**Background**

We make small mechanical and electronic parts for other firms, on our own lines. We now want a finished product for families: a table-top companion robot for children, with a touch screen for a face. It talks, listens, gives lessons, plays karaoke and dances about the table. The user is a child sitting at a table, often with a picture book.

**Goals**

- 20,000 robots a year.
- A picture of at least 140 mm diagonal.
- Cameras that see the child's face and a book lying in front of the robot.
- Dancing means going forward and back at 0.1 to 0.3 m/s and turning on the spot.
- 3 hours of lessons on one charge, and at most 6 W in loud play.
- One large chest button, which also stops all movement.
- The drive can be built and tested on its own bench before final assembly.

**Constraints**

- At most 350 mm high, 270 mm wide and 185 mm deep, and at most 1.5 kg.
- A touch of 2 N anywhere on the picture must not tip it.
- It withstands 100 N on an arm from a gripping hand, 50 N from a thumb on the chest button, and 100 N from a child leaning on the head.
- A child will push it along the table while it stands still. That must not damage the drive.
- A 5 mm rod, taken as a child's finger, must not enter any gap beside a moving part.
- Used indoors, stored from −20 to +50 °C.
- It takes a 5 V, 2 A adapter with a 5.5 × 2.1 mm plug, USB-C for charging, a USB-A flash drive, a microSD card and a microphone with a 3.5 mm plug.
- The battery can be replaced, but only with a tool, and the screws of its cover stay captive, as IEC 62115 asks of toys.

---

## What the child does to it

Three cases size the structure: 100 N down on the head, 100 N on an arm and 50 N on the button. A fourth sizes the layout: a finger on a screen high above a light body. I allow 1.25 kg, or 12.3 N, with the centre of mass estimated at 141 mm high and 7 mm ahead of the middle.

## Staying upright under a finger

| Choice | Taken | Alternative, and why it loses |
|---|---|---|
| Dancing | The whole robot turns on two driven wheels | A motorised neck opens a gap near fingers, takes every display and camera lead through a joint, and still needs wheels to go forward |
| Support | Axle 24 mm ahead of the middle, ball castor 53 mm behind | With the axle 24 mm behind and the castor in front, the robot tips about the axle at 12.3 × 31 / 254 = 1.5 N |
| Reduction | Four stages, 123.5:1 | Three stages give 0.48 m/s, too fast for a table |
| Case split | Front and rear halves | A left and right split would run through the face |

The face leans back 18°, so a press also pushes down. The worst place is an upper corner of the picture, where the robot tips about the line from castor to wheel: 12.3 × 31.5 / 148 = 2.6 N. Three points of support also cannot rock.

## A drive that survives being pushed

Each wheel has its own closed drive, and one design serves both sides. A size 130 motor gives 0.7 mN m. Through 123.5:1 at an assumed 65 % that is about 0.055 N m at the wheel, and 0.10 N m at the driver's 0.75 A limit. Starting at 0.5 m/s² asks for an estimated 0.035 N m, the rotor's inertia included. At 410°/s the 40 mm wheel runs at 0.14 m/s.

All stages pair 12 teeth with 40 at module 0.5, on 13 mm centres, so three equal cluster gears do the middle of the train. The last teeth are 3 mm wide. At 0.10 N m they carry 10 N, or 10 / (3 × 0.5 × 0.28) = 24 MPa.

When a child leans on the head with 100 N, taken 10 mm behind the middle, each wheel carries about 33 N. Pushed along then, a tyre could put 33 × 0.9 × 0.02 = 0.59 N m into the train, which is 140 MPa at those teeth. So a slip clutch sits in each wheel. Four sprung arms click over a serration at an estimated 0.16 N m, where the teeth see 38 MPa, against some 65 MPa at which acetal yields. The motor's peak stays below that.

The axle's journal is 4 mm. The wheel is dished so that the bearing reaches in to 2.8 mm from its middle: 33 × 2.8 / 6.3 = 15 MPa in bending there. Behind the bearing, where the axle steps down to 3 mm, it is about 33 × 2.8 × 16 / 22 / 2.65 = 25 MPa. The wheel's push lifts its drive off the base, so the drive's screws carry it: 33 × 21.6 / 11 = 65 N on the outer pair. The castor takes 47 N of its rated 8 kg. Its rim bears on a shoulder of the base, so no screw carries that load. A lean nearer the head's edge can put almost all 112 N on one support. That makes 86 MPa in the axle, where soft C10C yields at some 180 MPa, and 220 N on a drive's outer screws. It is too much for the castor's 78 N, so a stronger castor must be chosen.

## Glass, panel and two cameras

The bought panel is lit over 140 × 83 mm. It is pressed on a shoulder of the front shell by two foam strips, with about 20 N, so the tape behind the touch glass holds only the glass. From 20 to −20 °C the case shrinks round the 199 mm glass by 199 × 71 × 10⁻⁶ × 40 = 0.57 mm. There is 1.2 mm of room in all.

One camera looks out above the picture. The other sits in the chin, aimed 27° forward of straight down. Its axis meets the table about 65 mm ahead of the chest, where a book lies.

## Joining two shells to a base

Both shells open along the front-to-back axis, so neither can be moulded with upright screw bosses. A separate frame is trapped between shelves in the shells, and four screws pull the base up to it. The shells' lower edge stands on the base, so a child's weight does not pass through the frame. Eight screws close the seam.

The chest button has two legs that land on its board after 1 mm. They pass the thumb's 50 N to the board at 50 / (2 × 5 × 1.2) = 4 MPa, so the switch sees only the squeeze of its soft tip. The board spans 42 mm between its two screws and bends to 50 × 42 / 4 / 10.2 = 51 MPa, with 25 N pulling on each screw.

## Materials and processes at 20,000 a year

| Pieces | Material | Process | What it asks of the shape |
|---|---|---|---|
| Shells, base, frame, trim, carrier, clamps, bezel, door, wheels | ABS | Injection moulding | 2.5 mm shell walls, 0.6° draft on ribs and bosses |
| Gears, clutch, gear case and lid | Acetal | Injection moulding | Case and lid part at their joint; each gear's teeth lie in one half of the mould |
| Axle | C10C steel | Cold heading, knurling | Reduced at both ends; gear and clutch press up to the shoulders |
| Tyre | Rubber | Rubber moulding | Strips off a low ridge |
| Microphone boots, button tip | Silicone | Rubber moulding | Wide open at one end |
| Gaskets and pads | Foam | Die cutting | Flat |
| Camera window | Polycarbonate | Die cutting | Flat |
| Heat spreader | Aluminium 1050-H14 | Stamping | Flat |
| Four boards | FR4 | Placed and reflowed, through-hole parts soldered after | Screws, or grooves and a clamp |

The chest stands in the way of a side core for the chin camera's hole, so that hole is drilled in a jig.

Bought parts are the panel, touch glass, cameras, microphones, processor module, antenna, 40 mm speaker, motors, castor, switch, charge lamp, sockets, connectors, pins, screws and a pack of two 18650 cells.

## Power and leads

The pack gives 17.5 Wh down to 3.1 V. Its heaviest draw of 4.7 A is spread over three contacts a pole, 1.6 A each against 2 A allowed. Any press of the chest button clears a latch that cuts the motors' supply without the processor. Leads run down the hollow neck, and a comb under it grips four of them. Loops let the base and the rear shell come off by 80 mm before anything is unplugged. No lead crosses a moving joint.

## Building and opening it

1. Front shell: chin camera, microphones, antenna and button from behind, the glass from the front, then panel, carrier and main board from behind.
2. Arms, ears and base frame slide in from behind.
3. The rear shell, with speaker and port board, closes over them.
4. The drives, built and tested apart, go into the base with castor and motor board.
5. The base screws on from below, then pack and door.

The door's screws are waisted to 1.6 mm in 1.9 mm holes, so their 2.2 mm threads cannot drop out.

## Check against the brief

| Target | Verdict |
|---|---|
| Size | Met: 312 × 240 × 164 mm |
| 1.5 kg | Met by estimate: 1.25 kg |
| Picture 140 mm | Met: 163 mm |
| 0.1 to 0.3 m/s, turning on the spot | Met: 0.14 m/s at rated torque, 0.22 m/s at 13,000 rpm |
| 3 h of lessons | Met by estimate: 17.5 / 5.3 = 3.3 h |
| 6 W in loud play | Estimated at 6 W, no margin; to be tested |
| 2 N on the picture | Met by estimate: 2.6 N |
| 100 N on the head | Axle holds, at 86 of some 180 MPa; castor missed off centre, and must be rated for 112 N; shells and drive screws to be tested |
| 100 N on an arm | Four ribs share it; to be tested |
| 50 N on the button | Legs and board hold, at 4 and 51 MPa, where ABS bears some 40 and FR4 some 340; the board's screws to be tested |
| Pushed by hand | Clutch torque to be tested |
| 5 mm rod | Not shown: 4.7 mm at the underside, closing to 1.5 mm, but about 6 mm at the tyre's notches; the ends of the wheel openings must follow the wheel's curve more closely |
| Storage from −20 to +50 °C | Glass has room; the rest to be tested, hot and cold |
| Sockets | Met: all five |
| Button stops movement; face and book in view | To be tested |
| Drive tested apart | Met: motor, gears, clutch and wheel form one unit |
| Battery cover | Captive screws; IEC 62115 to be tested |

**Weak spots.** A hard poke at an upper corner of the picture, over about 2.6 N, does tip it. The brief asks for 2 N, and the centre of mass is an estimate, so before release 2 N must be tried at both upper corners. The weight lies only 17 mm behind the axle, so braking above 9.81 × 17 / 141 = 1.2 m/s² lifts the castor and noses the robot toward the rim of its base. Before release, braking and reversing must be held below that and measured on the table. Nothing senses the table's edge, so dances must stay short and timed. That alone won't keep it on the table: before release it needs sensors that look past the rim of its base and halt it before a wheel or the castor reaches an edge, tried forward, backward and turning. The model doesn't have these sensors yet. Loud play lasts 2.9 h. The processor's heat leaves through a spreader and nine slots in the head, and its temperature still has to be measured.

design.py (build123d, millimetres) builds the pieces and their assembly, and ends with product, the parts list, where each made piece names the folder of its shop programs. Its other words: bodies: what moves as one, the first standing still; joins: how the copies of a body hold; joints: a tree, each at 0 in the pose drawn; stops: copies that meet at the end of a range; couples: gears, screws, belts and cables; followers: pushed along until they touch; rolls: how it runs on the floor; cables: drawn only; order: each copy with the way it comes from, and how far; show: about six seconds of the product at work; along: threaded on before the wire is fixed; yearly: how many are made in a year; spec: the ratings, loads, sizes and flows of such a product; drives: what moves each axis. Part 1 of 3:

FILE: design.py
"""Table-top companion robot: a small tablet in a one-piece head and body, on two hidden wheels.

It is drawn standing on its wheels and its castor, as it works, and faces -x. The seam of its two shells is the plane x = 0.
"""

import math
from functools import cache

from build123d import *


WALL = 2.5  # shells and base
DRAFT = 0.6  # degrees on ribs, bosses and wells
GAP = 0.15  # round trim in its opening

# Body: height, depth before the seam, depth behind it, half width
BODY_ROWS = [(3, 67, 67, 76), (30, 78, 74, 86), (60, 83, 76, 89), (90, 81, 74, 87), (120, 72, 67, 79), (150, 53, 54, 60), (175, 27, 35, 34)]
NECK_R = 6

# Head: a full oval at the seam, drawn in to the face in front and domed behind
HEAD_Z, HEAD_W, HEAD_H, HEAD_BACK = 236, 226, 152, 81
HEAD_FULL, BACK_FULL = 3.9, 2.4  # 2 is an ellipse, 6 nearly square
CHEEK_LEAN, BACK_LEAN, BACK_ROUND = 0.25, 0.015, 0.74
FACE_X, FACE_Z, FACE_TILT = -50, 247, 18
GLASS_W, GLASS_H, GLASS_FULL, RIM = 199, 129, 4.1, 1.9
VIEW_W, VIEW_H = 142, 85  # clear field in the black border, 1 larger all round than the panel's lit area
TONGUE_L = 2  # stepped lip of the seam
TONGUE_RUNS = [(153, 184), (272, 315)]  # from and to what height

# Ears
EAR_Y, EAR_BOSS, EAR_FLARE, EAR_BLEND = 116, 59, 40, 6
EAR_RING, EAR_CAP, EAR_RISE = 55, 47, 4
EAR_HOLE, EAR_RECESS, EAR_LIP, EAR_FLOOR = 51, 1.8, 2, 2.2

# Arms: height of the middle, length, width, taper toward the shoulder
ARM = (98.5, 101, 74, 0.12)
DOME = (105, 79, 55, 0.1)
ARM_PROUD, DOME_RISE = 0.6, 5.5
ARM_SEAT, ARM_PLATE, ARM_FLANGE, ARM_LAP = 1, 2.9, (2.65, 4.1), 2.5  # depths under the skin, and the flange's lap
ARM_TABS = [(-19, 74, 62), (-15, 54, 135)]  # tips of the bosses that they are screwed to
ARM_KEEPERS, ARM_PLAY = (76, 100), 0.55  # heights of the ribs behind its flange, and their room along y
DOME_POSTS, DOME_SINK, DOME_WALL = (88, 118), 7.5, 2
TAB_T = 1.8

# Chest button and microphones
BUTTON_Z, BUTTON_D, BUTTON_RING, BUTTON_PROUD, CHEST_R = 96, 21, 30, 0.8, 110
BUTTON_BORE, BUTTON_LIP, STEM_D = 26, 2, 2.8
BUTTON_PLAY, BUTTON_TRAVEL = 0.1, 1  # the switch clicks after 0.55; the soft tip takes up the rest, with 20 N at most
LEG_AT, LEG_W, LEG_T = 4.2, 5, 1.2  # the cap's stops stand close to the switch, so that a press on its edge still clicks
TIP_D, TIP_FLOOR, TIP_GRIP = 5, 2, 2.5
BUTTON_BOSS_X, BUTTON_PITCH, BUTTON_EAR = -68, 42, 1.6
MIC_Y, MIC_Z, MIC_PORT = 22, 147.5, 2.2
MIC_X, MIC_D, MIC_H, BOOT_D, BOOT_FLOOR = -43, 6, 2.7, 8, 1.2

# Comb under the neck, which grips the leads that run down the body: each one's place and width
COMB_X, COMB_Z, COMB_W, COMB_SLOT, COMB_PINCH = -36, 150, 30, 6, 0.2
COMB = {"base": (-7, 4.5), "speaker": (0.5, 2.2), "port power": (5.5, 3.2), "button": (11, 2.2)}

# Display, in the face's own frame: across, up, and depth under the glass
GLASS_T, GASKET_T = 1.1, 0.5
PANE_ROOM = 0.6  # round glass and panel, as the case shrinks in the cold
LCD_W, LCD_H, LCD_T, LCD_UP = 151, 97, 3.5, -2.5  # outline of a 6.5-inch panel, lit over 140 x 83
LEDGE = GLASS_T + GASKET_T
SHOULDER_T, SHOULDER_BACK = 1.2, 1  # the ledge laps the panel's frame, so far back from the clear field
LCD_D = LEDGE + SHOULDER_T
PAD_T, PAD_W, PAD_L = 1.5, 3.5, 88  # two strips press the panel's frame on that shoulder with about 20 N, and none of it reaches the glass
CARRIER_D, CARRIER_T, CARRIER_RIM = 7.3, 2, 1.6
HAT_U, HAT_V, HAT_D, HAT_T = 84, 28, 13, 2  # the carrier's four screw hats
TAIL_U, TAIL_V, LCD_TAIL_V = 30, -63.7, -46  # where the touch and display ribbons come through
EYE_V, EYE_HOLE = 58.5, 3  # front camera
CHIN_X, CHIN_HOLE, WINDOW_D = -58.5, 9.5, 6  # reading camera, which looks down at the table through a black bezel
CAMERA_W, CAMERA_T, BARREL_D, BARREL_L = 8.5, 3.2, 6.8, 1.7
CAMERA_TAIL_W, TAIL_ROOM = 7.5, 0.4  # the stiff end of a 14-way ribbon of 0.5 pitch, and its room each side in the carrier's slot
CHIN_SEAT, CHEEK_X, CHEEK_TOP = 3, -52.5, 182.5  # the bezel's flat seat, and the two cheeks that keep it square
BEZEL_W, BEZEL_FLOOR, BEZEL_WALL_H, WINDOW_T, APERTURE, CAMERA_PAD_T = 11.3, 1, 2, 1, 4, 1
CLAMP_X, CLAMP_Y, CLAMP_Z, CLAMP_T, WEDGE_L = -49.5, 11, 188, 1.8, 9

# Tapping screws: thread, pilot, clearance hole, boss
BIG = (2.9, 2.3, 3.2, 5.8)
SMALL = (2.2, 1.7, 2.4, 4.6)
WELL_D, WELL_WALL, WELL_FLOOR = 6.2, 1.6, 2
# Shell screws: where boss and well meet, then the direction and thickness of their web to the wall
SHELL_SCREWS = [((0, 79.5, 31), 0, 3.4), ((-15, 34, 153), 0, 1.4), ((0, 102.5, 192.5), 0, 3.4),
                ((-6, 56, 298), 90, 1.4)]

# The back: speaker, vents and ports, all
SPEAKER_X, SPEAKER_Z, SPEAKER_FACE, SEAL_T = 54, 97, 2, 2
GRILLE_HOLE, GRILLE_PITCH = 2.4, 4.8
VENT_COUNT, VENT_PITCH, VENT_W, VENT_L = 9, 5, 2, 22
PORT_Z, PANEL_X, PANEL_T, PANEL_W, PANEL_H, PANEL_UP = 52, 66, 1.4, 78, 19, 6
PORT_BOSS_Y, PORT_CLAMP_T = 42.6, 2
PORT_PLAY = 0.3  # of the board in its grooves, and round each socket in its window
CARD_SLOT, CARD_FUNNEL, CARD_HOOD = (11.6, 1.4), 0.9, 3  # for a microSD card, which stands 1.7 proud of the panel for a fingernail
USB_FLARE, USB_LIP = 0.65, 0.5  # the lips round the USB Standard-A mouth, 14.5 across
# Sockets along the port board: place, width, height, length, overhang
PORTS = {"dc": (-30, 9, 11, 14.5, 1), "usb c": (-18, 9, 3.2, 7.4, 1), "usb a": (-3.5, 13.2, 6.6, 14, 1.5),
         "jack": (10.6, 5.8, 5, 13.8, 1.8), "card": (22.8, 12, 1.5, 11.5, -0.9), "lamp": (32.6, 3, 3.5, 5.3, 1.5)}
DC_AXIS, DC_BLOCK, DC_FRONT = 6.5, 3.5, 13.7  # the DC inlet: height of its pin, length of its front block, and from its mouth to its last tab

# Base
FLOOR_Z, BASE_Z, BASE_EDGE = BODY_ROWS[0][0], 16.5, 2.5
BASE_LIP = 2.5  # the inner half of the wall rises into the shells
FRAME_Z, FRAME_T, FRAME_W, FRAME_BOSS_H, KEEPER_REACH = 21.5, 2, 7, 9, 6
FRONT_SCREW, REAR_SCREW = (-56, 13), (50, 34)
LABEL, LABEL_Y = (50, 18, 0.3), 31  # field for the rating label
PACK_L, PACK_W, PACK_H = 69, 37.4, 19  # two 18650 cells
BAY_X, BAY_ROOM, BAY_WALL = -5.5, 0.3, 1.5  # the pack's bay opens downward
PLUG_X, BAY_WINDOW = 10.5, 36  # the pack's plug hangs in the middle of a square window in the roof, for finger and thumb
DOOR_L, DOOR_W, DOOR_T, DOOR_PLAY = 89, 41.4, 1.8, 0.3
DOOR_SCREW_X, DOOR_BOSS, DOOR_SINK = 40.2, 8, 2.2
DOOR_SCREW_L, DOOR_WAIST, WAIST_D, KEEPER_HOLE = 13, 7.5, 1.6, 1.9  # waisted screws, whose threads can't drop back through the door
SQUEEZE = 0.7  # foam is fitted at this share of its thickness

# It stands on three points, with its weight 17 behind the axle and 60 before the castor, so a finger on screen or button only presses it
# harder on the castor: nothing lifts under 2.5 N anywhere on the screen, or under 1.2 m/s2 of braking. All
AXLE_X, CASTOR_X = -24, 53
BALL_D, CASTOR_D, CASTOR_H, CASTOR_OUT = 12, 18, 9.5, 6.5  # press-in ball castor 12: its cup, and from its seat to the table
CASTOR_RIM, CASTOR_RIM_T, CASTOR_LIP = 22, 2, 2.5
SOCKET_WALL, CRUSH_RIBS, CRUSH_D, CRUSH = 1.8, 8, 1.6, 0.25  # straight ribs in the drafted socket, drawn as moulded, and their interference on the diameter

# Wheel drive, in its own frame: z runs out along the axle from the motor's seat
WHEEL_D, WHEEL_W, TRACK, WHEEL_GAP = 40, 10, 95, 1
RIM_D, RIDGE_H, RIDGE_W, TREADS = 35, 0.8, 4, 30
MODULE, PINION_TEETH, GEAR_TEETH, SHIFT, BACKLASH = 0.5, 12, 40, 0.25, 0.1
CENTRES = MODULE * (PINION_TEETH + GEAR_TEETH) / 2
GEAR_W, GEAR_STEP, FIRST_GEAR_Z, END_PLAY = 3, 3.7, 3, 0.15  # wheels that overlap pass each other by 0.7
CASE_T, CASE_FLOOR, CASE_WALL, CASE_ROOM = 20.2, 2.2, 1.7, 11.3
CASE_SCREW, FOOT_X, FOOT_Y, FOOT_T, FOOT_PITCH = 16.1, 24, -4.5, 3, 11
KEY_L, KEY_T = 4.8, 1.4  # a key of the base stands in each foot
PIN_D, PIN_L, AXLE_D, JOURNAL_D, AXLE_L, BEARING_Z = 2, 18, 3, 4, 31, 5.5
WEB_T, NAVE_D, NAVE_L = 1.8, 8, 2.5  # the wheel is dished, and the lid's bearing reaches in to its nave
# Slip clutch: four arms hold their noses in the wheel's serration, and give at 0.16 N m, half of what the last teeth bear
SERRATIONS, SERRATION_R, SERRATION_H = 36, 15.9, 0.8
CLUTCH_R, CLUTCH_T, CLUTCH_W, CLUTCH_HUB_L, CLUTCH_SPOKE, NOSE_AT = 14.6, 1.3, 4, 5, 2.4, 30
PRESS, SLIP, RUN = 0.04, 0.1, 0.2  # interference and clearances on a diameter; a knurl's crests add 0.16 to the first
MOTOR_D, MOTOR_FLATS, MOTOR_L, MOTOR_TAIL, MOTOR_TAIL_H = 20.1, 15.1, 25, 10, 2  # size 130
MOTOR_SHAFT, MOTOR_SHAFT_L, MOTOR_BOSS, MOTOR_BOSS_H = 2, 9, 6.1, 1.6
HOOK_W, HOOK_T, HOOK_BARB, HOOK_WINDOW = 7, 1.5, 0.6, 2.8
HOOK_L = MOTOR_L + 0.2  # so that the barbs snap in behind the end cap of the longest motor

# Boards: length, width, thickness, holes, and their JST PH headers (ways, x, y)
MAIN_SIZE, MAIN_POST_H = (140, 76, 1.6), 6
MAIN_HOLES = [(x, y) for x in (-65, 65) for y in (-33, 33)]
MAIN_HEADERS = {"port power": (8, -52, 3), "base": (12, -48, -20),
                "left microphone": (2, 56, 20), "right microphone": (2, 56, 9), "button": (2, 56, -4), "speaker": (2, 56, -18)}
RIBBONS = {"display": (0, -32), "touch": (TAIL_U, -32), "chin camera": (-23, -32), "front camera": (0, 32)}
MAIN_LINK, PORT_LINK, LINK_H = (-42, 27), (20.5, -8.4), 4.5  # upright sockets of the shielded flat cable to the port board
COAX = (28, 30)
CORE_AT, CORE_W, CORE_T = (0, 1), 38, 3  # processor module
SPREADER = (52, 44, 1)
MOTOR_SIZE, MOTOR_BOARD_AT = (58, 30, 1.6), (19, 0, 38)
MOTOR_HOLES = [(-25, 0), (25, 0)]
MOTOR_HEADERS = {"base": (12, 0, -11), "left motor": (2, 23, 10.5), "right motor": (2, 15.5, 10.5)}
BATTERY_HEADER = (7, 0, MOTOR_BOARD_AT[0] - PLUG_X)  # under the motor board
PORT_SIZE = (78, 26, 1.6)
PORT_HEADERS = {"port power": (8, -17, -8.3)}
BUTTON_SIZE = (50, 24, 1.6)
BUTTON_HOLES = [(-BUTTON_PITCH / 2, 0), (BUTTON_PITCH / 2, 0)]
BUTTON_HEADER = (2, 0, -7.5)
PH_PITCH, PH_W, PH_H, PH_FLOOR, PH_MATED = 2, 4.5, 6, 1.4, 8
SWITCH_W, SWITCH_BODY, SWITCH_H, SWITCH_PLUNGER, SWITCH_TRAVEL = 6, 3.5, 5, 3.5, 0.25

# Loudspeaker, 40 mm with four screw holes
SPEAKER_W, SPEAKER_PITCH, SPEAKER_CONE, SPEAKER_FLANGE, SPEAKER_BASKET, SPEAKER_DEEP, SPEAKER_MAGNET = 40, 33, 34, 0.8, 8, 18, 30

FRONT, REAR = -1, 1
SIDES = (-1, 1)  # left, right
UP = (Align.CENTER, Align.CENTER, Align.MIN)
DOWN = (Align.CENTER, Align.CENTER, Align.MAX)


def sin(degrees):
    return math.sin(math.radians(degrees))


def cos(degrees):
    return math.cos(math.radians(degrees))


def tan(degrees):
    return math.tan(math.radians(degrees))


def along_x(x, y, z, way=1):
    """A place whose z points backward (way 1) or forward (-1), and whose y points up."""
    return Plane((x, y, z), x_dir=(0, way, 0), z_dir=(way, 0, 0)).location


def along_y(x, y, z, way):
    """A place whose z points to the right (way 1) or left (-1), and whose y points up."""
    return Plane((x, y, z), x_dir=(-way, 0, 0), z_dir=(0, way, 0)).location


# ---------------------------------------------------------------- the skin

FACE = Plane((FACE_X, 0, FACE_Z), x_dir=(0, 1, 0), z_dir=(cos(FACE_TILT), 0, -sin(FACE_TILT)))


def on_face(u, v, depth):
    return FACE.from_local_coords((u, v, depth))


def girth(z, inset=0):
    """Front depth, rear depth and half width of the body at a height, on one smooth curve through its rows."""
    def size(z, k):
        return sum(row[k] * math.prod((z - other[0]) / (row[0] - other[0]) for other in BODY_ROWS if other is not row) for row in BODY_ROWS)
    return [size(z, k) - inset * math.hypot(1, size(z + 0.5, k) - size(z - 0.5, k)) for k in (1, 2, 3)]


def flank(x, z, inset=0):
    """The body's half width at a place along it."""
    front, rear, half = girth(z, inset)
    return half * math.sqrt(1 - (x / (rear if x > 0 else front)) ** 2)


def loop(point, count):
    """A smooth closed outline through point(angle) at even angles."""
    return Wire([Edge.make_spline([point(360 * k / count) for k in range(count)], periodic=True, parameters=list(range(count + 1)))])


def waist(z, inset=0, at=None):
    """The body's outline at height z, laid at another height if one is given."""
    front, rear, half = girth(z, inset)
    return loop(lambda a: ((rear if cos(a) > 0 else front) * cos(a), half * sin(a), z if at is None else at), 16)


def squircle(width, height, full):
    def point(a):
        r = (abs(cos(a)) ** full + abs(sin(a)) ** full) ** (-1 / full)
        return width / 2 * r * sin(a), height / 2 * r * cos(a), 0
    return loop(point, 32)


@cache
def body(inset=0):
    low, high = BODY_ROWS[0][0], BODY_ROWS[-1][0]
    return Solid.make_loft([waist(low + (high - low) * k / 8, inset) for k in range(9)])


def cheek(t):
    """How far the head is drawn in, from the seam (0) to the face (1)."""
    return CHEEK_LEAN * t + (1 - CHEEK_LEAN) * t * t


def brow(t, way, inset=0):
    """The head's middle line, over the top (way 1) or under the chin (-1)."""
    edge, seam = on_face(0, way * (GLASS_H / 2 + RIM - 1.1 * inset), 0), HEAD_Z + way * (HEAD_H / 2 - inset)
    return Vector(edge.X * t, 0, seam + (edge.Z - seam) * cheek(t))


@cache
def head(side, inset=0):
    width, height, sections = HEAD_W - 2 * inset, HEAD_H - 2 * inset, []
    if side == FRONT:
        for t in (k / 4 for k in range(5)):
            low, high = brow(t, -1, inset), brow(t, 1, inset)
            plane = Plane((low + high) / 2, x_dir=(0, 1, 0), z_dir=(high.Z - low.Z, 0, low.X - high.X))
            across = width + (GLASS_W + 2 * (RIM - 1.1 * inset) - width) * cheek(t)
            sections.append(plane * squircle(across, (high - low).length, HEAD_FULL + (GLASS_FULL - HEAD_FULL) * cheek(t)))
    else:
        profile = Edge.make_bezier((0, 1), (BACK_ROUND, 1 - BACK_LEAN), (1, BACK_ROUND), (1, 0))
        for depth, size, _ in (profile @ (k / 10) for k in range(10)):
            sections.append(along_x((HEAD_BACK - inset) * depth, 0, HEAD_Z) * squircle(width * size, height * size, HEAD_FULL + (BACK_FULL - HEAD_FULL) * depth ** 2))
    return Solid.make_loft(sections)


EARS = [Plane((0, side * EAR_Y, HEAD_Z), x_dir=(0, 0, 1), z_dir=(0, side, 0)).location for side in SIDES]


def ear_boss(diameter, sunk, edge=0):
    with BuildPart() as boss:
        with Locations((0, 0, -sunk)):
            Cone(diameter / 2 + 20 * tan(EAR_FLARE), diameter / 2, 20, align=DOWN)
        if edge:
            fillet(boss.faces().sort_by(Axis.Z)[-1].edges(), edge)
    return boss.part


@cache
def skin(side, inset=0):
    """Head and body on one side of the seam, solid; with an inset, what lies so deep under the surface."""
    with BuildPart() as case:
        add(body(inset))
        split(bisect_by=Plane.YZ, keep=Keep.TOP if side == REAR else Keep.BOTTOM)
        add(head(side, inset))
        neck = case.edges().filter_by(lambda e: 150 < e.bounding_box().min.Z < e.bounding_box().max.Z < 180 and e.bounding_box().size.Y > 20)
        fillet(neck, NECK_R + inset)
        if inset in (0, WALL):
            with Locations(*EARS):
                add(ear_boss(EAR_RING + 2, EAR_RECESS + EAR_LIP) if inset else ear_boss(EAR_BOSS, 0, 1.5))
            split(bisect_by=Plane.YZ, keep=Keep.TOP if side == REAR else Keep.BOTTOM)
        if not inset:
            at_ears = case.edges().filter_by(lambda e: abs(e.center().Y) > 100 and e.bounding_box().min.X < 1)
            fillet(at_ears.filter_by(lambda e: 30 < e.bounding_box().size.X < 45 and 2 < e.bounding_box().size.Y < 12), EAR_BLEND)
    return case.part


# ---------------------------------------------------------------- features that pieces share

def pillar(diameter, length):
    """A drafted round: its tip on z = 0, its root below."""
    with BuildPart() as pin:
        Cone(diameter / 2 + length * tan(DRAFT), diameter / 2, length, align=DOWN)
    return pin.part


def pilot(screw, depth):
    """The drafted hole of a tapping screw, from z = 0 down, with a lead-in."""
    r = screw[1] / 2 + 0.04
    with BuildPart() as hole:
        with BuildSketch(Plane.XZ):
            Polygon((0, 0), (r + 0.3, 0), (r, -0.3), (r - depth * tan(DRAFT), -depth), (0, -depth), align=None)
        revolve(axis=Axis.Z)
    return hole.part


def post(screw, length):
    """A screw boss: its tip on z = 0, its root below. The pilot goes as deep as its core pin can."""
    with BuildPart() as boss:
        add(pillar(screw[3], length))
        add(pilot(screw, min(length, 10.5 * screw[1])), mode=Mode.SUBTRACT)
    return boss.part


def rib(width, thick, length, over=0.0, radius=0.0):
    """A drafted rib or block that has these sizes on z = 0; its root lies below, its tip so far over."""
    grow = 2 * length * tan(DRAFT)
    with BuildPart() as blade:
        with BuildSketch(Plane.XY.offset(-length)):
            RectangleRounded(width + grow, thick + grow, radius) if radius else Rectangle(width + grow, thick + grow)
        extrude(amount=length + over, taper=DRAFT)
    return blade.part


def rod(diameter, low, high):
    return Solid.make_cylinder(diameter / 2, high - low, Plane.XY.offset(low))


def slot(width, height, low, high, radius=None):
    """An opening with round corners, or with round ends if no radius is given."""
    with BuildPart() as opening:
        with BuildSketch(Plane.XY.offset(low)):
            if radius:
                RectangleRounded(width, height, radius)
            else:
                SlotOverall(max(width, height), min(width, height), rotation=90 * (height > width))
        extrude(amount=high - low)
    return opening.part


def mirrored(x, y, z):
    return [(x, side * y, z) for side in SIDES]


def egg(oval, grow=0.0, side=-1):
    """An arm's outline, drawn out sideways through the body's flank."""
    z, length, width, taper = oval
    lean = 33 * tan(DRAFT) if oval == ARM else 0  # the surround is the deeper of the two, and needs draft

    def outline(y, more):
        return loop(lambda a: ((width / 2 * (1 - taper * cos(a)) + more) * sin(a), side * y, z + (length / 2 + more) * cos(a)), 16)
    return Solid.make_loft([outline(42, grow + lean), outline(108, grow - lean)], ruled=True)


def through_face(outline, u, v, depth, ahead, behind):
    """An outline on the face, drawn out along x, the way the mould opens."""
    return Solid.extrude(Pos(-ahead, 0, 0) * FACE.location * Pos(u, v, depth) * outline, (ahead + behind, 0, 0))


def seam_lip(side, inset, length, more=0.0):
    """The inner half of the wall at the seam, drawn out backward where the lip runs."""
    with BuildPart() as lip:
        land = skin(side, inset).faces().filter_by(Plane.YZ).sort_by(SortBy.AREA)[-1]
        extrude(land, length, dir=(1, 0, 0))
        add(Compound([Solid.make_box(20, 300, high - low + 2 * more, Plane((-10, -150, low - more))) for low, high in TONGUE_RUNS]), mode=Mode.INTERSECT)
    return lip.part


def base_rebate():
    return Solid.extrude(Face(waist(BASE_Z, WALL / 2 - GAP / 2)), (0, 0, BASE_LIP + 0.2))


def side_openings():
    """Ears and arms, half in each shell."""
    ear = rod(EAR_HOLE, -12, 0).fuse(rod(EAR_RING + 2 * GAP, -EAR_RECESS, 6))
    return [place * ear for place in EARS] + [egg(ARM, GAP, side) for side in SIDES]


def frame_keepers(side):
    """Shelves under and over the base frame's edge."""
    across = (REAR_SCREW if side == REAR else FRONT_SCREW)[1]
    tip = girth(FRAME_Z)[side == REAR] * math.sqrt(1 - (across / girth(FRAME_Z)[2]) ** 2) - KEEPER_REACH
    return [along_x(side * tip, y, z, -side) * rib(12, 2, 12) for y in (-across, across) for z in (FRAME_Z - 1.03, FRAME_Z + FRAME_T + 1.3)]


def arm_keepers(side):
    """Ribs that bear the edge of each arm's flange when a hand grips the arms."""
    middle, length, width, taper = ARM
    ribs = []
    for z in ARM_KEEPERS:
        t = (z - middle) / (length / 2 + ARM_LAP)
        edge = (width / 2 * (1 - taper * t) + ARM_LAP) * math.sqrt(1 - t * t)
        y = flank(side * edge, z, ARM_FLANGE[1]) - ARM_PLAY
        ribs += [along_x(*at, -side) * rib(10, 1.2, 25) for at in mirrored(side * (edge - 3), y - 5, z)]
    return ribs


def shell_screw_places(way):
    """Each shell screw's place, its z toward the other shell and its x along the web."""
    return [(Pos(x, side * y, z) * Rot(side * turn, 0, 0) * Plane((0, 0, 0), x_dir=(0, side, 0), z_dir=(way, 0, 0)).location, web)
            for (x, y, z), turn, web in SHELL_SCREWS for side in SIDES]


# ---------------------------------------------------------------- shells

CHIN_T = CHIN_X / brow(1, -1).X
CHIN_SLOPE = brow(CHIN_T - 0.01, -1) - brow(CHIN_T + 0.01, -1)
CHIN = Plane(brow(CHIN_T, -1), x_dir=(0, 1, 0), z_dir=(-CHIN_SLOPE.Z, 0, CHIN_SLOPE.X))  # z runs inward along the camera
HATS = [(u, v) for u in (-HAT_U, HAT_U) for v in (-HAT_V, HAT_V)]
HAT_PLACES = [along_x(*on_face(u, v, HAT_D)) for u, v in HATS]
MIC_PLACES = [along_x(*at) for at in mirrored(MIC_X, MIC_Y, MIC_Z)]
SPEAKER = along_x(SPEAKER_X, 0, SPEAKER_Z)
SPEAKER_HOLES = [(x * SPEAKER_PITCH / 2, y * SPEAKER_PITCH / 2) for x in SIDES for y in SIDES]
PORT_BOARD = Plane((PANEL_X - PANEL_T - PORT_SIZE[1] / 2, 0, PORT_Z), x_dir=(0, -1, 0)).location
PORT_CLAMP = along_x(PANEL_X - PANEL_T - PORT_SIZE[1], 0, PORT_Z + PORT_SIZE[2] / 2, -1)


def front_openings():
    skew = (WALL - SHOULDER_T) * tan(FACE_TILT)
    return [
        through_face(Face.make_rect(VIEW_W + 2 * SHOULDER_BACK, VIEW_H + 2 * SHOULDER_BACK), 0, 0, LEDGE + SHOULDER_T / 2, 2, 4),  # display
        through_face(Face.make_rect(LCD_W + 2 * PANE_ROOM, LCD_H + skew + 2 * PANE_ROOM), 0, LCD_UP - skew / 2, LCD_D, 0, 4),  # the panel's pocket
        through_face(Face(Wire.make_circle(BARREL_D / 2 + 0.35)), 0, EYE_V, LEDGE + WALL - BARREL_L / 2, 2.6, 3),  # front camera
        through_face(Face.make_rect(8, 1.6), TAIL_U, TAIL_V, LEDGE, 0.5, 4.5),  # touch ribbon
        along_x(-girth(BUTTON_Z)[0], 0, BUTTON_Z) * rod(BUTTON_RING + 2 * GAP, -6, 9),
        *[place * rod(MIC_PORT, -14, -2) for place in MIC_PLACES],
    ]


def make_front_shell(drilled=True):
    with BuildPart() as inside:  # all
        for place, web in shell_screw_places(1):
            add(place * post(BIG, 40))
            add(place * Pos(BIG[1] / 2 + 13.2, 0, -0.01) * rib(24, web, 38))
        for place in HAT_PLACES:
            add(place * post(BIG, 13))
        for at in [*(at for tab in ARM_TABS for at in mirrored(*tab)), *mirrored(BUTTON_BOSS_X, BUTTON_PITCH / 2, BUTTON_Z), *mirrored(CLAMP_X, CLAMP_Y, CLAMP_Z)]:
            add(along_x(*at) * post(SMALL, 27))
        for place in MIC_PLACES:
            add(place * Pos(0, 0, MIC_H + BOOT_FLOOR) * pillar(BOOT_D + 2.8, 20))
            add(place * rod(BOOT_D, 0, 5), mode=Mode.SUBTRACT)
            add(place * Rot(180, 0, 0) * Pos(0, 0, 17) * pillar(BOOT_D - 2.6, 17), mode=Mode.SUBTRACT)
        add(Solid.extrude(CHIN.offset(CHIN_SEAT) * Face.make_rect(BEZEL_W + 1.6, BEZEL_W + 0.4), (-10, 0, 0)))  # the camera bezel's seat and cheeks
        add([along_x(*at) * rib(1.2, 10, 16) for at in mirrored(CHEEK_X, BEZEL_W / 2 + 0.8, CHEEK_TOP - 5)])
        add(frame_keepers(FRONT) + arm_keepers(FRONT))
        add(along_x(COMB_X + COMB_SLOT, 0, COMB_Z) * rib(COMB_W, 1.2, 24))
        for y, width in COMB.values():
            add(along_x(COMB_X, y, COMB_Z, FRONT) * rib(width - COMB_PINCH, 3, COMB_SLOT), mode=Mode.SUBTRACT)
        add(skin(FRONT, 1.3), mode=Mode.INTERSECT)
    with BuildPart() as room:
        add(skin(FRONT, WALL))
        add(FACE.location * Solid.make_box(230, 150, 10, Plane((-115, -72, LEDGE + WALL - 10))), mode=Mode.SUBTRACT)  # the ledge under the glass
    with BuildPart() as shell:
        add(skin(FRONT))
        add(room.part, mode=Mode.SUBTRACT)
        add(seam_lip(FRONT, 1.3, TONGUE_L) - seam_lip(FRONT, WALL - 0.1, TONGUE_L, 1))
        split(bisect_by=Plane.XY.offset(BASE_Z))
        add(base_rebate(), mode=Mode.SUBTRACT)
        add(side_openings(), mode=Mode.SUBTRACT)
        add(inside.part)
        recess = Face(squircle(GLASS_W + 2 * PANE_ROOM, GLASS_H + 2 * PANE_ROOM + GLASS_T * tan(FACE_TILT), GLASS_FULL))
        add(through_face(recess, 0, (LEDGE - GLASS_T / 2) * tan(FACE_TILT), LEDGE, 4, 0), mode=Mode.SUBTRACT)
        add(front_openings(), mode=Mode.SUBTRACT)
        if drilled:
            add(CHIN.location * rod(CHIN_HOLE, -3, WALL + 1), mode=Mode.SUBTRACT)
    return shell.part


def card_slot():
    """A funnel that leads the card into its socket."""
    with BuildPart() as opening:
        with BuildSketch():
            Rectangle(*CARD_SLOT)
        extrude(amount=PANEL_T)
        with BuildSketch(Plane.XY.offset(PANEL_T - CARD_FUNNEL)):
            Rectangle(*CARD_SLOT)
        extrude(amount=CARD_FUNNEL, taper=-45)
    return opening.part


def port_windows():
    """Openings round the sockets' mouths."""
    windows = []
    for name, (x, width, height, _, _) in PORTS.items():
        round_one, room = {"jack": height, "lamp": width}.get(name), 2 * (PORT_PLAY + USB_FLARE * (name == "usb a"))
        if name == "card":
            mouth = card_slot()
        elif round_one:
            mouth = rod(round_one + room, 0, PANEL_T)
        else:
            mouth = slot(width + room, height + room, 0, PANEL_T, 1.2 if name == "usb c" else 0.3)
        level = PORT_Z + PORT_SIZE[2] + height - (round_one or height) / 2
        windows.append(along_x(PANEL_X - PANEL_T, -x, level) * mouth)
    return windows


def rear_openings():
    grille = [(0, 0)] + [(ring * GRILLE_PITCH * cos(60 * k / ring), ring * GRILLE_PITCH * sin(60 * k / ring)) for ring in (1, 2, 3) for k in range(6 * ring)]
    vent = slot(VENT_W, VENT_L, 0, 8)
    return [
        *[SPEAKER * Pos(x, y) * rod(GRILLE_HOLE, 8, 24) for x, y in grille],
        *[along_x(HEAD_BACK - 6, (k - (VENT_COUNT - 1) / 2) * VENT_PITCH, HEAD_Z) * vent for k in range(VENT_COUNT)],
        *[place * rod(BIG[2], -WELL_FLOOR, 0) for place, _ in shell_screw_places(-1)],
        *port_windows(),
    ]


def make_rear_shell():
    panel = along_x(PANEL_X, 0, PORT_Z + PANEL_UP, -1)
    rail_l, baffle = PORT_SIZE[1] + 4, SPEAKER_FACE + SEAL_T * SQUEEZE
    with BuildPart() as inside:  # all
        for place, web in shell_screw_places(-1):
            add(place * pillar(WELL_D + 2 * WELL_WALL, 75))
            if web < WELL_WALL:
                add(place * Pos(12, 0, place.position.X - 4) * rib(24, web, 60))
        add(SPEAKER * Pos(0, 0, baffle) * Rot(180, 0, 0) * pillar(SPEAKER_CONE + 4, 22))
        add(SPEAKER * Pos(0, 0, baffle + 22) * pillar(SPEAKER_CONE + 0.2, 22), mode=Mode.SUBTRACT)
        for x, y in SPEAKER_HOLES:
            add(SPEAKER * Pos(x, y, SPEAKER_FLANGE) * Rot(180, 0, 0) * post(BIG, 22))
        add(panel * Pos(0, 0, PANEL_T) * rib(PANEL_W + 2 * PANEL_T, PANEL_H + 2 * PANEL_T, 14, radius=3 + PANEL_T))
        card_x, card_w, card_h, _, _ = PORTS["card"]  # a hood shuts the way over the card's socket
        add(along_x(PANEL_X - PANEL_T - CARD_HOOD, -card_x, PORT_Z + PORT_SIZE[2] + card_h + PORT_PLAY + 0.6, -1) * rib(card_w + 1, 1.2, CARD_HOOD + 0.2))
        for side in SIDES:
            add(PORT_CLAMP * Pos(side * PORT_BOSS_Y, 0) * post(BIG, rail_l))
            add(PORT_CLAMP * Pos(side * (PORT_SIZE[0] / 2 - 0.1), 0, -0.01) * rib(4, PORT_SIZE[2] + 3.4, rail_l - 3))
        add(PORT_CLAMP * Pos(0, 0, -PORT_SIZE[1]) * Rot(180, 0, 0) * rib(PORT_SIZE[0] + PORT_PLAY, PORT_SIZE[2] + PORT_PLAY, PORT_SIZE[1]), mode=Mode.SUBTRACT)  # the board's grooves
        add(frame_keepers(REAR) + arm_keepers(REAR))
        add(skin(REAR, 1.1).fuse(Solid.make_box(20, 130, 200, Plane((-20, -65, 120)))), mode=Mode.INTERSECT)
    with BuildPart() as shell:
        add(skin(REAR))
        add(skin(REAR, WALL), mode=Mode.SUBTRACT)
        add(seam_lip(REAR, 1.1, TONGUE_L + 0.3, 0.3), mode=Mode.SUBTRACT)
        split(bisect_by=Plane.XY.offset(BASE_Z))
        add(base_rebate(), mode=Mode.SUBTRACT)
        add(side_openings(), mode=Mode.SUBTRACT)
        add(inside.part)
        add([place * Pos(0, 0, -WELL_FLOOR) * pillar(WELL_D, 80) for place, _ in shell_screw_places(-1)], mode=Mode.SUBTRACT)
        add(panel * rib(PANEL_W, PANEL_H, 14, radius=3), mode=Mode.SUBTRACT)
        add(rear_openings(), mode=Mode.SUBTRACT)
    return shell.part


# ---------------------------------------------------------------- ears, arms and chest button

EAR_SEAT = -EAR_RECESS - EAR_LIP  # inner face of the shells' lip


def make_ear_ring():
    r, root, bore, back = EAR_RING / 2, EAR_HOLE / 2 - GAP, EAR_CAP / 2 + GAP, EAR_SEAT - EAR_FLOOR
    with BuildPart() as ring:
        with BuildSketch(Plane.XZ) as profile:
            Polygon((SMALL[2] / 2, back), (r - 0.05, back), (r, EAR_SEAT - 0.22), (root, EAR_SEAT - 0.1), (root, 0.1 - EAR_RECESS), (r, 0.22 - EAR_RECESS),
                    (r - 0.06, 0.2), (bore + 0.1, 0.6), (bore, EAR_SEAT), (SMALL[2] / 2, EAR_SEAT), align=None)
            fillet(profile.vertices().filter_by_position(Axis.Y, 0, 1), 0.5)
        revolve(axis=Axis.Z)
    return ring.part


def make_ear_cap():
    r, wall, edge = EAR_CAP / 2, 1.8, 0.9
    with BuildPart() as cap:
        with BuildSketch(Plane.XZ) as profile:
            with BuildLine():
                Polyline((r - wall - 0.1, edge - wall + 0.3), (r - wall, EAR_SEAT), (r, EAR_SEAT), (r - 0.1, edge))
                TangentArc((0, EAR_RISE), (r - 0.1, edge), tangent=(1, 0))
                TangentArc((0, EAR_RISE - wall), (r - wall - 0.1, edge - wall + 0.3), tangent=(1, 0))
                Line((0, EAR_RISE - wall), (0, EAR_RISE))
            make_face()
            fillet(profile.vertices().filter_by_position(Axis.X, r - 0.15, r - 0.05), 0.8)
        revolve(axis=Axis.Z)
        with Locations(Pos(0, 0, EAR_SEAT) * Rot(0, 180, 0)):
            add(pillar(SMALL[3], EAR_RISE - EAR_SEAT - 1))
            add(pilot(SMALL, EAR_RISE - EAR_SEAT - 1.4), mode=Mode.SUBTRACT)
    return cap.part


def dome_post_places(side):
    """The tips of the dome's posts, z pointing into the body."""
    return [along_y(0, side * (flank(0, z) - DOME_SINK), z, -side) for z in DOME_POSTS]


@cache
def make_left_arm_surround():
    with BuildPart() as inside:
        for x, y, z in ARM_TABS:
            with Locations(along_y(x + TAB_T / 2, -y, z, 1)):
                add(rib(TAB_T, 8, 16, over=3))
                add(Pos(0, 0, 3) * Rot(0, 90, 0) * slot(6 + SMALL[2], SMALL[2], -2, 2), mode=Mode.SUBTRACT)  # fork for the screw
        for place in dome_post_places(-1):
            add(place * Pos(0, 0, TAB_T) * pillar(SMALL[3] + 3.4, 14))
        add(body(2), mode=Mode.INTERSECT)
    with BuildPart() as surround:
        add(body(-ARM_PROUD) & egg(ARM))
        fillet(surround.faces().sort_by(Axis.Y)[0].edges(), ARM_PROUD)
        add(body(ARM_FLANGE[0]) & egg(ARM, ARM_LAP))
        add(body(ARM_FLANGE[1]), mode=Mode.SUBTRACT)
        add(body(ARM_PLATE) & egg(ARM, -2), mode=Mode.SUBTRACT)
        add(egg(DOME, GAP) - body(ARM_SEAT), mode=Mode.SUBTRACT)
        add(inside.part)
        for place in dome_post_places(-1):
            add(place * pillar(SMALL[3] + 0.3, 14), mode=Mode.SUBTRACT)
            add(place * rod(SMALL[2], 0, TAB_T), mode=Mode.SUBTRACT)
    return surround.part


def pod(inset):
    """The left dome's swell over the flank."""
    middle, length, width, taper = DOME
    sections = []
    for k in range(-4, 5):
        t = k / 3.8
        z = middle + t * length / 2
        points = [(x, inset - flank(x, z) - ARM_PROUD - DOME_RISE * (1 - t * t - (2 * x / width / (1 - taper * t)) ** 2), z) for x in range(-30, 31, 10)]
        back = Wire.make_polygon([points[-1], (30, -30, z), (-30, -30, z), points[0]], close=False)
        sections.append(Wire([Edge.make_spline(points, parameters=list(range(7))), *back.edges()]))
    return Solid.make_loft(sections)


@cache
def make_left_arm_dome():
    with BuildPart() as dome:
        add(pod(0) & egg(DOME))
        add(pod(DOME_WALL) & egg(DOME, -DOME_WALL), mode=Mode.SUBTRACT)
        add(body(ARM_SEAT), mode=Mode.SUBTRACT)
        add([place * post(SMALL, 16) & pod(DOME_WALL / 2) for place in dome_post_places(-1)])
    return dome.part


def make_right_arm_surround():
    with BuildPart() as surround:
        add(mirror(make_left_arm_surround(), Plane.XZ, mode=Mode.PRIVATE))
    return surround.part


def make_right_arm_dome():
    with BuildPart() as dome:
        add(mirror(make_left_arm_dome(), Plane.XZ, mode=Mode.PRIVATE))
    return dome.part


# Ring and button stand on the tips of their two bosses, z pointing backward.
BUTTON = along_x(BUTTON_BOSS_X, 0, BUTTON_Z)
BUTTON_BOARD = BUTTON * Pos(0, 0, BUTTON_EAR)
CHEST = Plane((0, 0, -girth(BUTTON_Z)[0] - BUTTON_BOSS_X), x_dir=(1, 0, 0), z_dir=(0, girth(BUTTON_Z + 0.5)[0] - girth(BUTTON_Z - 0.5)[0], 1))
BUTTON_FLANGE_T = 1.4
STEM_END = BUTTON_EAR - SWITCH_H - BUTTON_PLAY - TIP_FLOOR


def chest(proud):
    """A ball that follows the chest at the button, so far proud of it."""
    return (CHEST.location * Pos(0, 0, CHEST_R) * Rot(90, 0, 0)) * Solid.make_sphere(CHEST_R + proud)


def make_button_ring():
    with BuildPart() as ring:
        Cone(BUTTON_RING / 2 - 0.1, BUTTON_RING / 2 + 0.1, 18, align=DOWN)
        add(chest(BUTTON_PROUD), mode=Mode.INTERSECT)
        add(rod(BUTTON_D + 2 * GAP, -20, 0), mode=Mode.SUBTRACT)
        fillet(ring.faces().filter_by(GeomType.SPHERE).edges(), 0.7)
        with BuildSketch():  # ears
            SlotCenterToCenter(BUTTON_PITCH, 7)
            Circle(BUTTON_RING / 2 + 0.1)
            with Locations(*BUTTON_HOLES):
                Circle(SMALL[2] / 2, mode=Mode.SUBTRACT)
        extrude(amount=BUTTON_EAR)
        bore = Pos(0, 0, -16) * Rot(180, 0, 0) * pillar(BUTTON_BORE - 0.2, 20)
        add(bore.split(CHEST.offset(BUTTON_LIP)), mode=Mode.SUBTRACT)
    return ring.part


def make_chest_button():
    flange, wall = CHEST.offset(BUTTON_LIP), 1.5
    with BuildPart() as button:
        add(rod(BUTTON_D, -20, 0))
        add(chest(BUTTON_PROUD), mode=Mode.INTERSECT)
        fillet(button.faces().filter_by(GeomType.SPHERE).edges(), 0.7)
        add(rod(BUTTON_BORE - 0.6, -20, 0).split(flange))  # its slant keeps the cap from turning
        split(bisect_by=flange.offset(BUTTON_FLANGE_T), keep=Keep.BOTTOM)
        add(rod(BUTTON_D - 2 * wall, -20, 0) & chest(BUTTON_PROUD - 1.8), mode=Mode.SUBTRACT)
        add(Pos(0, 0, STEM_END) * pillar(STEM_D, STEM_END - CHEST.origin.Z - 0.3))  # stem
        for side in SIDES:  # legs that land on the board
            add(Pos(0, side * LEG_AT, BUTTON_EAR - BUTTON_TRAVEL) * rib(LEG_W, LEG_T, 16) & chest(BUTTON_PROUD - 1))
    return button.part


def make_button_tip():
    """A soft cap, stretched over the stem's end at z = 0."""
    with BuildPart() as tip:
        add(rod(TIP_D, -TIP_GRIP, TIP_FLOOR))
        fillet(tip.edges().sort_by(Axis.Z)[-1], 0.5)
        add(rod(STEM_D - 0.3, -TIP_GRIP, 0), mode=Mode.SUBTRACT)
    return tip.part


# ---------------------------------------------------------------- display, cameras and sound

CARRIER_BACK = CARRIER_D + CARRIER_T
MAIN_BOARD = FACE.location * Pos(0, 0, CARRIER_BACK + MAIN_POST_H)
EYE = FACE.location * Pos(0, EYE_V, CARRIER_D - CAMERA_T)
CHIN_EYE = CHIN.location * Pos(0, 0, CHIN_SEAT + BEZEL_FLOOR)
PAD_PLACES = [FACE.location * Pos(side * (LCD_W - PAD_W - 1) / 2, LCD_UP, CARRIER_D - PAD_T) for side in SIDES]


def make_cover_glass():
    with BuildPart() as glass:
        extrude(Face(squircle(GLASS_W, GLASS_H, GLASS_FULL)), GLASS_T, dir=(0, 0, 1))
    return glass.part


def make_display_gasket():
    with BuildPart() as gasket:
        with BuildSketch():
            add(Face(squircle(GLASS_W - 0.4, GLASS_H - 0.4, GLASS_FULL)))
            RectangleRounded(VIEW_W, VIEW_H, 0.5, mode=Mode.SUBTRACT)
            with Locations((0, EYE_V)):
                Circle(EYE_HOLE / 2, mode=Mode.SUBTRACT)
            with Locations((TAIL_U, -GLASS_H / 2)):
                Rectangle(8, 3, mode=Mode.SUBTRACT)  # way for the touch ribbon
        extrude(amount=GASKET_T)
    return gasket.part


def make_lcd():
    with BuildPart() as lcd:
        Box(LCD_W, LCD_H, LCD_T, align=UP)
    return lcd.part


def make_display_pad():
    with BuildPart() as pad:
        with BuildSketch():
            RectangleRounded(PAD_W, PAD_L, 0.5)
        extrude(amount=PAD_T)
    return pad.part


CARRIER_WINDOWS = [(u, v) for u in (-42, 0, 42) for v in (-14, 14)]


def hat_slots():
    return [Pos(u, v, HAT_D) * slot(BIG[2], BIG[2] + 1.3, -2, 4) for u, v in HATS]


def make_display_carrier():
    width, height, pocket = LCD_W + 2 * (PANE_ROOM + CARRIER_RIM), LCD_H + 2 * (PANE_ROOM + CARRIER_RIM), CAMERA_W + 0.2
    with BuildPart() as carrier:
        with BuildSketch(Plane.XY.offset(CARRIER_D)):
            with Locations((0, LCD_UP)):
                RectangleRounded(width, height, 5)
            with Locations((0, EYE_V - 5)):
                RectangleRounded(pocket + 2.6, pocket + 12.6, 1)
            with Locations(*[(u - math.copysign(2, u), v) for u, v in HATS]):
                RectangleRounded(16.6, 15, 3)
            with Locations(*CARRIER_WINDOWS):
                RectangleRounded(34, 20, 3, mode=Mode.SUBTRACT)
            with Locations((0, LCD_TAIL_V)):
                SlotOverall(24, 3, mode=Mode.SUBTRACT)
            with Locations((0, EYE_V - 2.5)):
                SlotOverall(CAMERA_TAIL_W + 2 * TAIL_ROOM, 2, mode=Mode.SUBTRACT)
        extrude(amount=CARRIER_T)
        with BuildSketch(Plane.XY.offset(CARRIER_D)):  # rim round the display, pocket for the camera
            with Locations((0, LCD_UP)):
                with GridLocations(0, height - CARRIER_RIM, 1, 2):
                    Rectangle(width - 24, CARRIER_RIM)
                with GridLocations(width - CARRIER_RIM, 0, 2, 1):
                    Rectangle(CARRIER_RIM, height - 24)
            with Locations((0, EYE_V)):
                RectangleRounded(pocket + 2.6, pocket + 2.6, 1)
                Rectangle(pocket, pocket, mode=Mode.SUBTRACT)
        extrude(amount=LEDGE + WALL + 0.4 - CARRIER_D, taper=1)
        with BuildSketch(Plane.XY.offset(CARRIER_BACK)):  # ribs just outside the board's outline
            with GridLocations(0, 80, 1, 2):
                Rectangle(151.2, 1.2)
            with GridLocations(150, 0, 2, 1):
                Rectangle(1.2, 80)
        extrude(amount=2.5, taper=1)
        with Locations(*[(x, y, CARRIER_BACK + MAIN_POST_H) for x, y in MAIN_HOLES]):
            add(pillar(SMALL[3], MAIN_POST_H + 0.5))
            add(pilot(SMALL, MAIN_POST_H + 1), mode=Mode.SUBTRACT)
        for (u, v), place in zip(HATS, HAT_PLACES):  # their tops lie square to the screws
            seat = Plane(FACE.location.inverse() * place)
            add((Pos(u, v, CARRIER_BACK + 10) * rib(11, 13.4, 10.5, radius=2.5)).split(seat.offset(HAT_T), Keep.BOTTOM))
            add((Pos(u, v, CARRIER_D + 10) * rib(7.8, 10.2, 10, radius=1)).split(seat, Keep.BOTTOM), mode=Mode.SUBTRACT)
        add(hat_slots(), mode=Mode.SUBTRACT)
    return carrier.part


def make_camera():
    """The shoulder lies on z = 0, the lens looks to -z."""
    with BuildPart() as camera:
        Box(CAMERA_W, CAMERA_W, CAMERA_T, align=UP)
        Cylinder(BARREL_D / 2, BARREL_L, align=DOWN)
        with Locations((0, 0, -BARREL_L)):
            Cone(1.8, 1, 0.6, align=UP, mode=Mode.SUBTRACT)
    return camera.part


def make_camera_bezel():
    """Its face lies on z = 0, in the chin. Its flange bears inside the wall, and its square pocket takes the camera."""
    floor, pocket = CHIN_SEAT + BEZEL_FLOOR, CAMERA_W + SLIP
    with BuildPart() as bezel:
        Cylinder((CHIN_HOLE - SLIP) / 2, CHIN_SEAT, align=UP)
        chamfer(bezel.edges().sort_by(Axis.Z)[0], 0.3)
        add(slot(BEZEL_W, BEZEL_W, CHIN_SEAT, floor + BEZEL_WALL_H, 1))
        with Locations((0, 0, floor)):
            Box(pocket, pocket, BEZEL_WALL_H, align=UP, mode=Mode.SUBTRACT)
        chamfer(bezel.faces().sort_by(Axis.Z)[-1].inner_wires()[0].edges(), 0.3)
        add(rod(BARREL_D + RUN, floor - BARREL_L - 0.3, floor), mode=Mode.SUBTRACT)  # the lens touches nothing
        add(rod(APERTURE, 0, floor), mode=Mode.SUBTRACT)
        add(rod(WINDOW_D + RUN, 0, WINDOW_T), mode=Mode.SUBTRACT)  # the window's seat
    return bezel.part


def make_camera_window():
    with BuildPart() as window:
        Cylinder(WINDOW_D / 2, WINDOW_T, align=UP)
    return window.part


def make_camera_pad():
    with BuildPart() as pad:
        with BuildSketch():
            RectangleRounded(CAMERA_W - 0.5, CAMERA_W - 0.5, 0.5)
        extrude(amount=CAMERA_PAD_T)
    return pad.part


CAMERA_CLAMP = along_x(CLAMP_X, 0, CLAMP_Z)


def make_camera_clamp():
    back = Plane(CAMERA_CLAMP.inverse() * CHIN_EYE * Pos(0, 0, CAMERA_T + CAMERA_PAD_T * SQUEEZE))
    with BuildPart() as clamp:
        with Locations(*[(side * 2.4, -2.5, 0) for side in SIDES]):  # two wedges press the pad on the camera's back
            with Locations(Pos(0, 0, -WEDGE_L) * Rot(180, 0, 0)):
                add(rib(1.4, 9, WEDGE_L))
        split(bisect_by=back)
        with BuildSketch():
            SlotCenterToCenter(2 * CLAMP_Y, 5.6)
            with Locations((0, -2.5)):
                RectangleRounded(10, 10, 1)
            with GridLocations(2 * CLAMP_Y, 0, 2, 1):
                Circle(SMALL[2] / 2, mode=Mode.SUBTRACT)
        extrude(amount=CLAMP_T)
    return clamp.part


def make_microphone():
    with BuildPart() as capsule:
        Cylinder(MIC_D / 2, MIC_H, align=UP)
        fillet(capsule.edges().filter_by(GeomType.CIRCLE), 0.2)
        with Locations((-1.1, 0, MIC_H), (1.1, 0, MIC_H)):
            Cylinder(0.65, 0.2, align=UP)  # solder pads
    return capsule.part


def make_microphone_boot():
    with BuildPart() as boot:
        Cylinder(BOOT_D / 2 + 0.1, BOOT_FLOOR + MIC_H, align=UP)
        chamfer(boot.edges().sort_by(Axis.Z)[0], 0.4)
        add(rod(MIC_D - 0.3, BOOT_FLOOR, 5), mode=Mode.SUBTRACT)
        Hole(1.6)
    return boot.part

def make_speaker_frame():
    """The flange's back lies on z = 0, the sound goes to +z."""
    r = SPEAKER_CONE / 2
    with BuildPart() as frame:
        with BuildSketch(Plane.XZ):
            Polygon((0, -SPEAKER_BASKET), (r - 0.5, -SPEAKER_BASKET), (r + 0.9, 0), (r, 0), (r - 1.3, 0.8 - SPEAKER_BASKET), (0, 0.8 - SPEAKER_BASKET), align=None)
        revolve(axis=Axis.Z)
        with PolarLocations(r, 4):
            with Locations((0, 0, -SPEAKER_BASKET / 2)):
                Box(8, 15, SPEAKER_BASKET / 2, mode=Mode.SUBTRACT)  # windows behind the cone
        with BuildSketch():
            RectangleRounded(SPEAKER_W, SPEAKER_W, 3.5)
            Circle(r, mode=Mode.SUBTRACT)
            with Locations(*SPEAKER_HOLES):
                Circle(BIG[2] / 2, mode=Mode.SUBTRACT)
        extrude(amount=SPEAKER_FLANGE)
        add(rod(SPEAKER_MAGNET - 2, -SPEAKER_DEEP, -SPEAKER_BASKET))  # pole plates
        add(rod(SPEAKER_MAGNET, 2 - SPEAKER_DEEP, -2 - SPEAKER_BASKET))  # ferrite ring
        with Locations((-3, SPEAKER_MAGNET / 2, -SPEAKER_BASKET), (3, SPEAKER_MAGNET / 2, -SPEAKER_BASKET)):
            Box(2.4, 5, 0.5, align=DOWN)  # solder tags
    return frame.part


def make_speaker_cone():
    r, low, thick = SPEAKER_CONE / 2, 3.3 - SPEAKER_BASKET, 0.4
    with BuildPart() as cone:
        with BuildSketch(Plane.XZ):
            with BuildLine():
                for z in (0, thick):  # edge, roll, cone and dust cap, inside and out
                    edge = SPEAKER_FLANGE + z
                    Line((r + 0.5, edge), (r - 0.5, edge))
                    ThreePointArc((r - 0.5, edge), (r - 2.1, edge + 1.1), (r - 3.7, edge))
                    Line((r - 3.7, edge), (5.6, low + z))
                    TangentArc((0, low + z + 2), (5.6, low + z), tangent=(1, 0))
                Line((r + 0.5, SPEAKER_FLANGE), (r + 0.5, SPEAKER_FLANGE + thick))
                Line((0, low + 2), (0, low + 2 + thick))
            make_face()
        revolve(axis=Axis.Z)
        with BuildSketch(Plane.XY.offset(SPEAKER_FLANGE)):  # card ring
            Circle(SPEAKER_W / 2 - 0.2)
            Circle(r + 0.2, mode=Mode.SUBTRACT)
        extrude(amount=SPEAKER_FACE - SPEAKER_FLANGE)
    return cone.part


def make_speaker_gasket():
    with BuildPart() as gasket:
        with BuildSketch():
            Circle(SPEAKER_W / 2)
            Circle(SPEAKER_CONE / 2 - 0.2, mode=Mode.SUBTRACT)
        extrude(amount=SEAL_T)
    return gasket.part


ANTENNA_X, ANTENNA_L, ANTENNA_W, ANTENNA_T = -9, 40, 10, 0.2


def make_antenna():
    """A flexible strip, as it lies stuck inside the crown."""
    with BuildPart() as strip:
        with Locations((ANTENNA_X, 0, HEAD_Z + HEAD_H / 2)):
            Box(ANTENNA_W, ANTENNA_L, 12)
        add(head(FRONT, WALL), mode=Mode.INTERSECT)
        add(head(FRONT, WALL + ANTENNA_T), mode=Mode.SUBTRACT)
    return strip.part


# ---------------------------------------------------------------- boards and what stands on them

def bare_board(size, holes=()):
    with BuildPart() as board:
        with BuildSketch():
            RectangleRounded(size[0], size[1], 2)
            if holes:
                with Locations(*holes):
                    Circle(SMALL[2] / 2, mode=Mode.SUBTRACT)
        extrude(amount=size[2])
    return board.part


def make_main_board():
    return bare_board(MAIN_SIZE, MAIN_HOLES)


def make_motor_board():
    return bare_board(MOTOR_SIZE, MOTOR_HOLES)


def make_port_board():
    with BuildPart() as board:
        add(bare_board(PORT_SIZE))
        with Locations(Pos(PORTS["usb a"][0], PORT_SIZE[1] / 2 + PORTS["usb a"][4] - 10.3)):
            with GridLocations(13.14, 0, 2, 1):
                Hole(2.3 / 2)  # the USB Standard-A receptacle's shield legs
        with Locations(Pos(PORTS["jack"][0], PORT_SIZE[1] / 2 + PORTS["jack"][4] - 7)):
            with GridLocations(0, 7, 1, 2):
                Hole(1.5 / 2)  # the jack's pegs
        with BuildSketch():  # the DC inlet's three tabs
            with Locations((PORTS["dc"][0], PORT_SIZE[1] / 2 + PORTS["dc"][4] - DC_FRONT)):
                with Locations((0, 0), (0, 6), Pos(-4.7, 3) * Rot(0, 0, 90)):
                    SlotOverall(3, 1)
        extrude(amount=PORT_SIZE[2], mode=Mode.SUBTRACT)
    return board.part


def make_button_board():
    return bare_board(BUTTON_SIZE, BUTTON_HOLES)


def make_core_module():
    with BuildPart() as module:
        Box(CORE_W, CORE_W, 1, align=UP)
        Box(CORE_W - 3, CORE_W - 3, CORE_T, align=UP)  # shield can
    return module.part


def make_heat_spreader():
    with BuildPart() as plate:
        with BuildSketch():
            RectangleRounded(*SPREADER[:2], 3)
        extrude(amount=SPREADER[2])
    return plate.part


def plug_outline(ways, grip=0.0):
    with BuildSketch() as outline:
        Rectangle(ways * PH_PITCH + 0.9 + grip, PH_W - 1 + grip)
        with Locations((0, PH_W / 2 - 0.5)):
            Rectangle(ways * PH_PITCH - 2.4, 1)  # key
    return outline.sketch


def make_header(ways):
    """JST PH top-entry header."""
    with BuildPart() as header:
        Box(ways * PH_PITCH + 1.9, PH_W, PH_H, align=UP)
        extrude(plug_outline(ways).moved(Pos(0, 0, PH_FLOOR)), PH_H, mode=Mode.SUBTRACT)
    return header.part


def make_plug(ways):
    """JST PH crimp housing, as mated."""
    with BuildPart() as plug:
        extrude(plug_outline(ways, PRESS).moved(Pos(0, 0, PH_FLOOR)), PH_H - PH_FLOOR)
        with Locations((0, 0, PH_H)):
            Box(ways * PH_PITCH + 1.8, PH_W, PH_MATED - PH_H, align=UP)
        with Locations((0, 0, PH_MATED)):
            with GridLocations(PH_PITCH, 0, ways, 1):
                Box(1.3, 1.6, 1, align=DOWN, mode=Mode.SUBTRACT)
    return plug.part


def make_socket(name):
    """A socket of the port board: its mouth lies at y = 0, its foot on z = 0. Its legs are left off."""
    _, width, height, length, _ = PORTS[name]
    mouth = Plane.XZ.shift_origin((0, 0, height - width / 2 if name == "lamp" else height / 2))
    with BuildPart() as socket:
        with BuildSketch(mouth):
            if name in ("jack", "lamp"):
                Circle(min(width, height) / 2)
            else:
                RectangleRounded(width, height, 1.2 if name == "usb c" else 0.2)
        extrude(amount=length)
        if name in ("jack", "lamp"):
            with Locations((0, -length, 0)):
                Box(width, length - 2, height, align=(Align.CENTER, Align.MIN, Align.MIN))
        if name == "usb a":  # flared lips
            with BuildSketch(mouth):
                RectangleRounded(width + 2 * USB_FLARE, height + 2 * USB_FLARE, 0.2)
            extrude(amount=USB_LIP)
        if name != "lamp":
            with BuildSketch(mouth):
                if name == "usb c":  # USB Type-C receptacle
                    RectangleRounded(8.34, 2.56, 1.1)
                    Rectangle(6.69, 0.7, mode=Mode.SUBTRACT)
                elif name == "usb a":  # USB Standard-A receptacle
                    Rectangle(12.5, 5.12)
                    with Locations((0, 1)):
                        Rectangle(11.1, 1.84, mode=Mode.SUBTRACT)
                elif name == "jack":  # for a 3.5 mm plug
                    Circle(3.6 / 2)
                else:  # microSD
                    Rectangle(11.2, 1)
            extrude(amount=0.85 * length, mode=Mode.SUBTRACT)
    return socket.part


def make_dc_inlet():
    """Socket for a 5.5 x 2.1 barrel plug: its mouth lies at y = 0, its foot on z = 0. Its legs are left off."""
    _, width, height, length, _ = PORTS["dc"]
    mouth = Plane.XZ.shift_origin((0, 0, DC_AXIS))
    with BuildPart() as inlet:
        Box(width, DC_BLOCK, height, align=(Align.CENTER, Align.MAX, Align.MIN))
        Box(width, length, DC_AXIS, align=(Align.CENTER, Align.MAX, Align.MIN))
        with BuildSketch(mouth):
            Circle(4)
        extrude(amount=length)
        with BuildSketch(mouth):
            Circle(6.4 / 2)
            Circle(2 / 2, mode=Mode.SUBTRACT)
        extrude(amount=9.5, mode=Mode.SUBTRACT)
    return inlet.part


def make_switch_body():
    with BuildPart() as switch:
        Box(SWITCH_W, SWITCH_W, SWITCH_BODY, align=UP)
        with GridLocations(0, 4.5, 1, 2):
            Box(SWITCH_W + 3, 0.7, 0.3, align=UP)  # terminals
        add(rod(SWITCH_PLUNGER + 0.2, SWITCH_BODY - 0.8 - SWITCH_TRAVEL, SWITCH_BODY), mode=Mode.SUBTRACT)
    return switch.part


def make_switch_plunger():
    with BuildPart() as plunger:
        add(rod(SWITCH_PLUNGER, SWITCH_BODY - 0.8, SWITCH_H))
        chamfer(plunger.edges().sort_by(Axis.Z)[-1], 0.15)
    return plunger.part


def make_port_clamp():
    with BuildPart() as clamp:
        with BuildSketch():
            SlotCenterToCenter(2 * PORT_BOSS_Y, 8)
            with GridLocations(2 * PORT_BOSS_Y, 0, 2, 1):
                Circle(BIG[2] / 2, mode=Mode.SUBTRACT)
        extrude(amount=PORT_CLAMP_T)
        with BuildSketch():  # lips over and under the board's edge
            with GridLocations(0, PORT_SIZE[2] + PORT_PLAY + 1.4, 1, 2):
                Rectangle(PORT_SIZE[0] - 8, 1.4)
        extrude(amount=-1.2)
        with BuildSketch(Plane.XY.offset(PORT_CLAMP_T)):  # ribs
            with GridLocations(0, 5.6, 1, 2):
                Rectangle(2 * PORT_BOSS_Y - 8, 1.4)
        extrude(amount=2.5, taper=1)
    return clamp.part
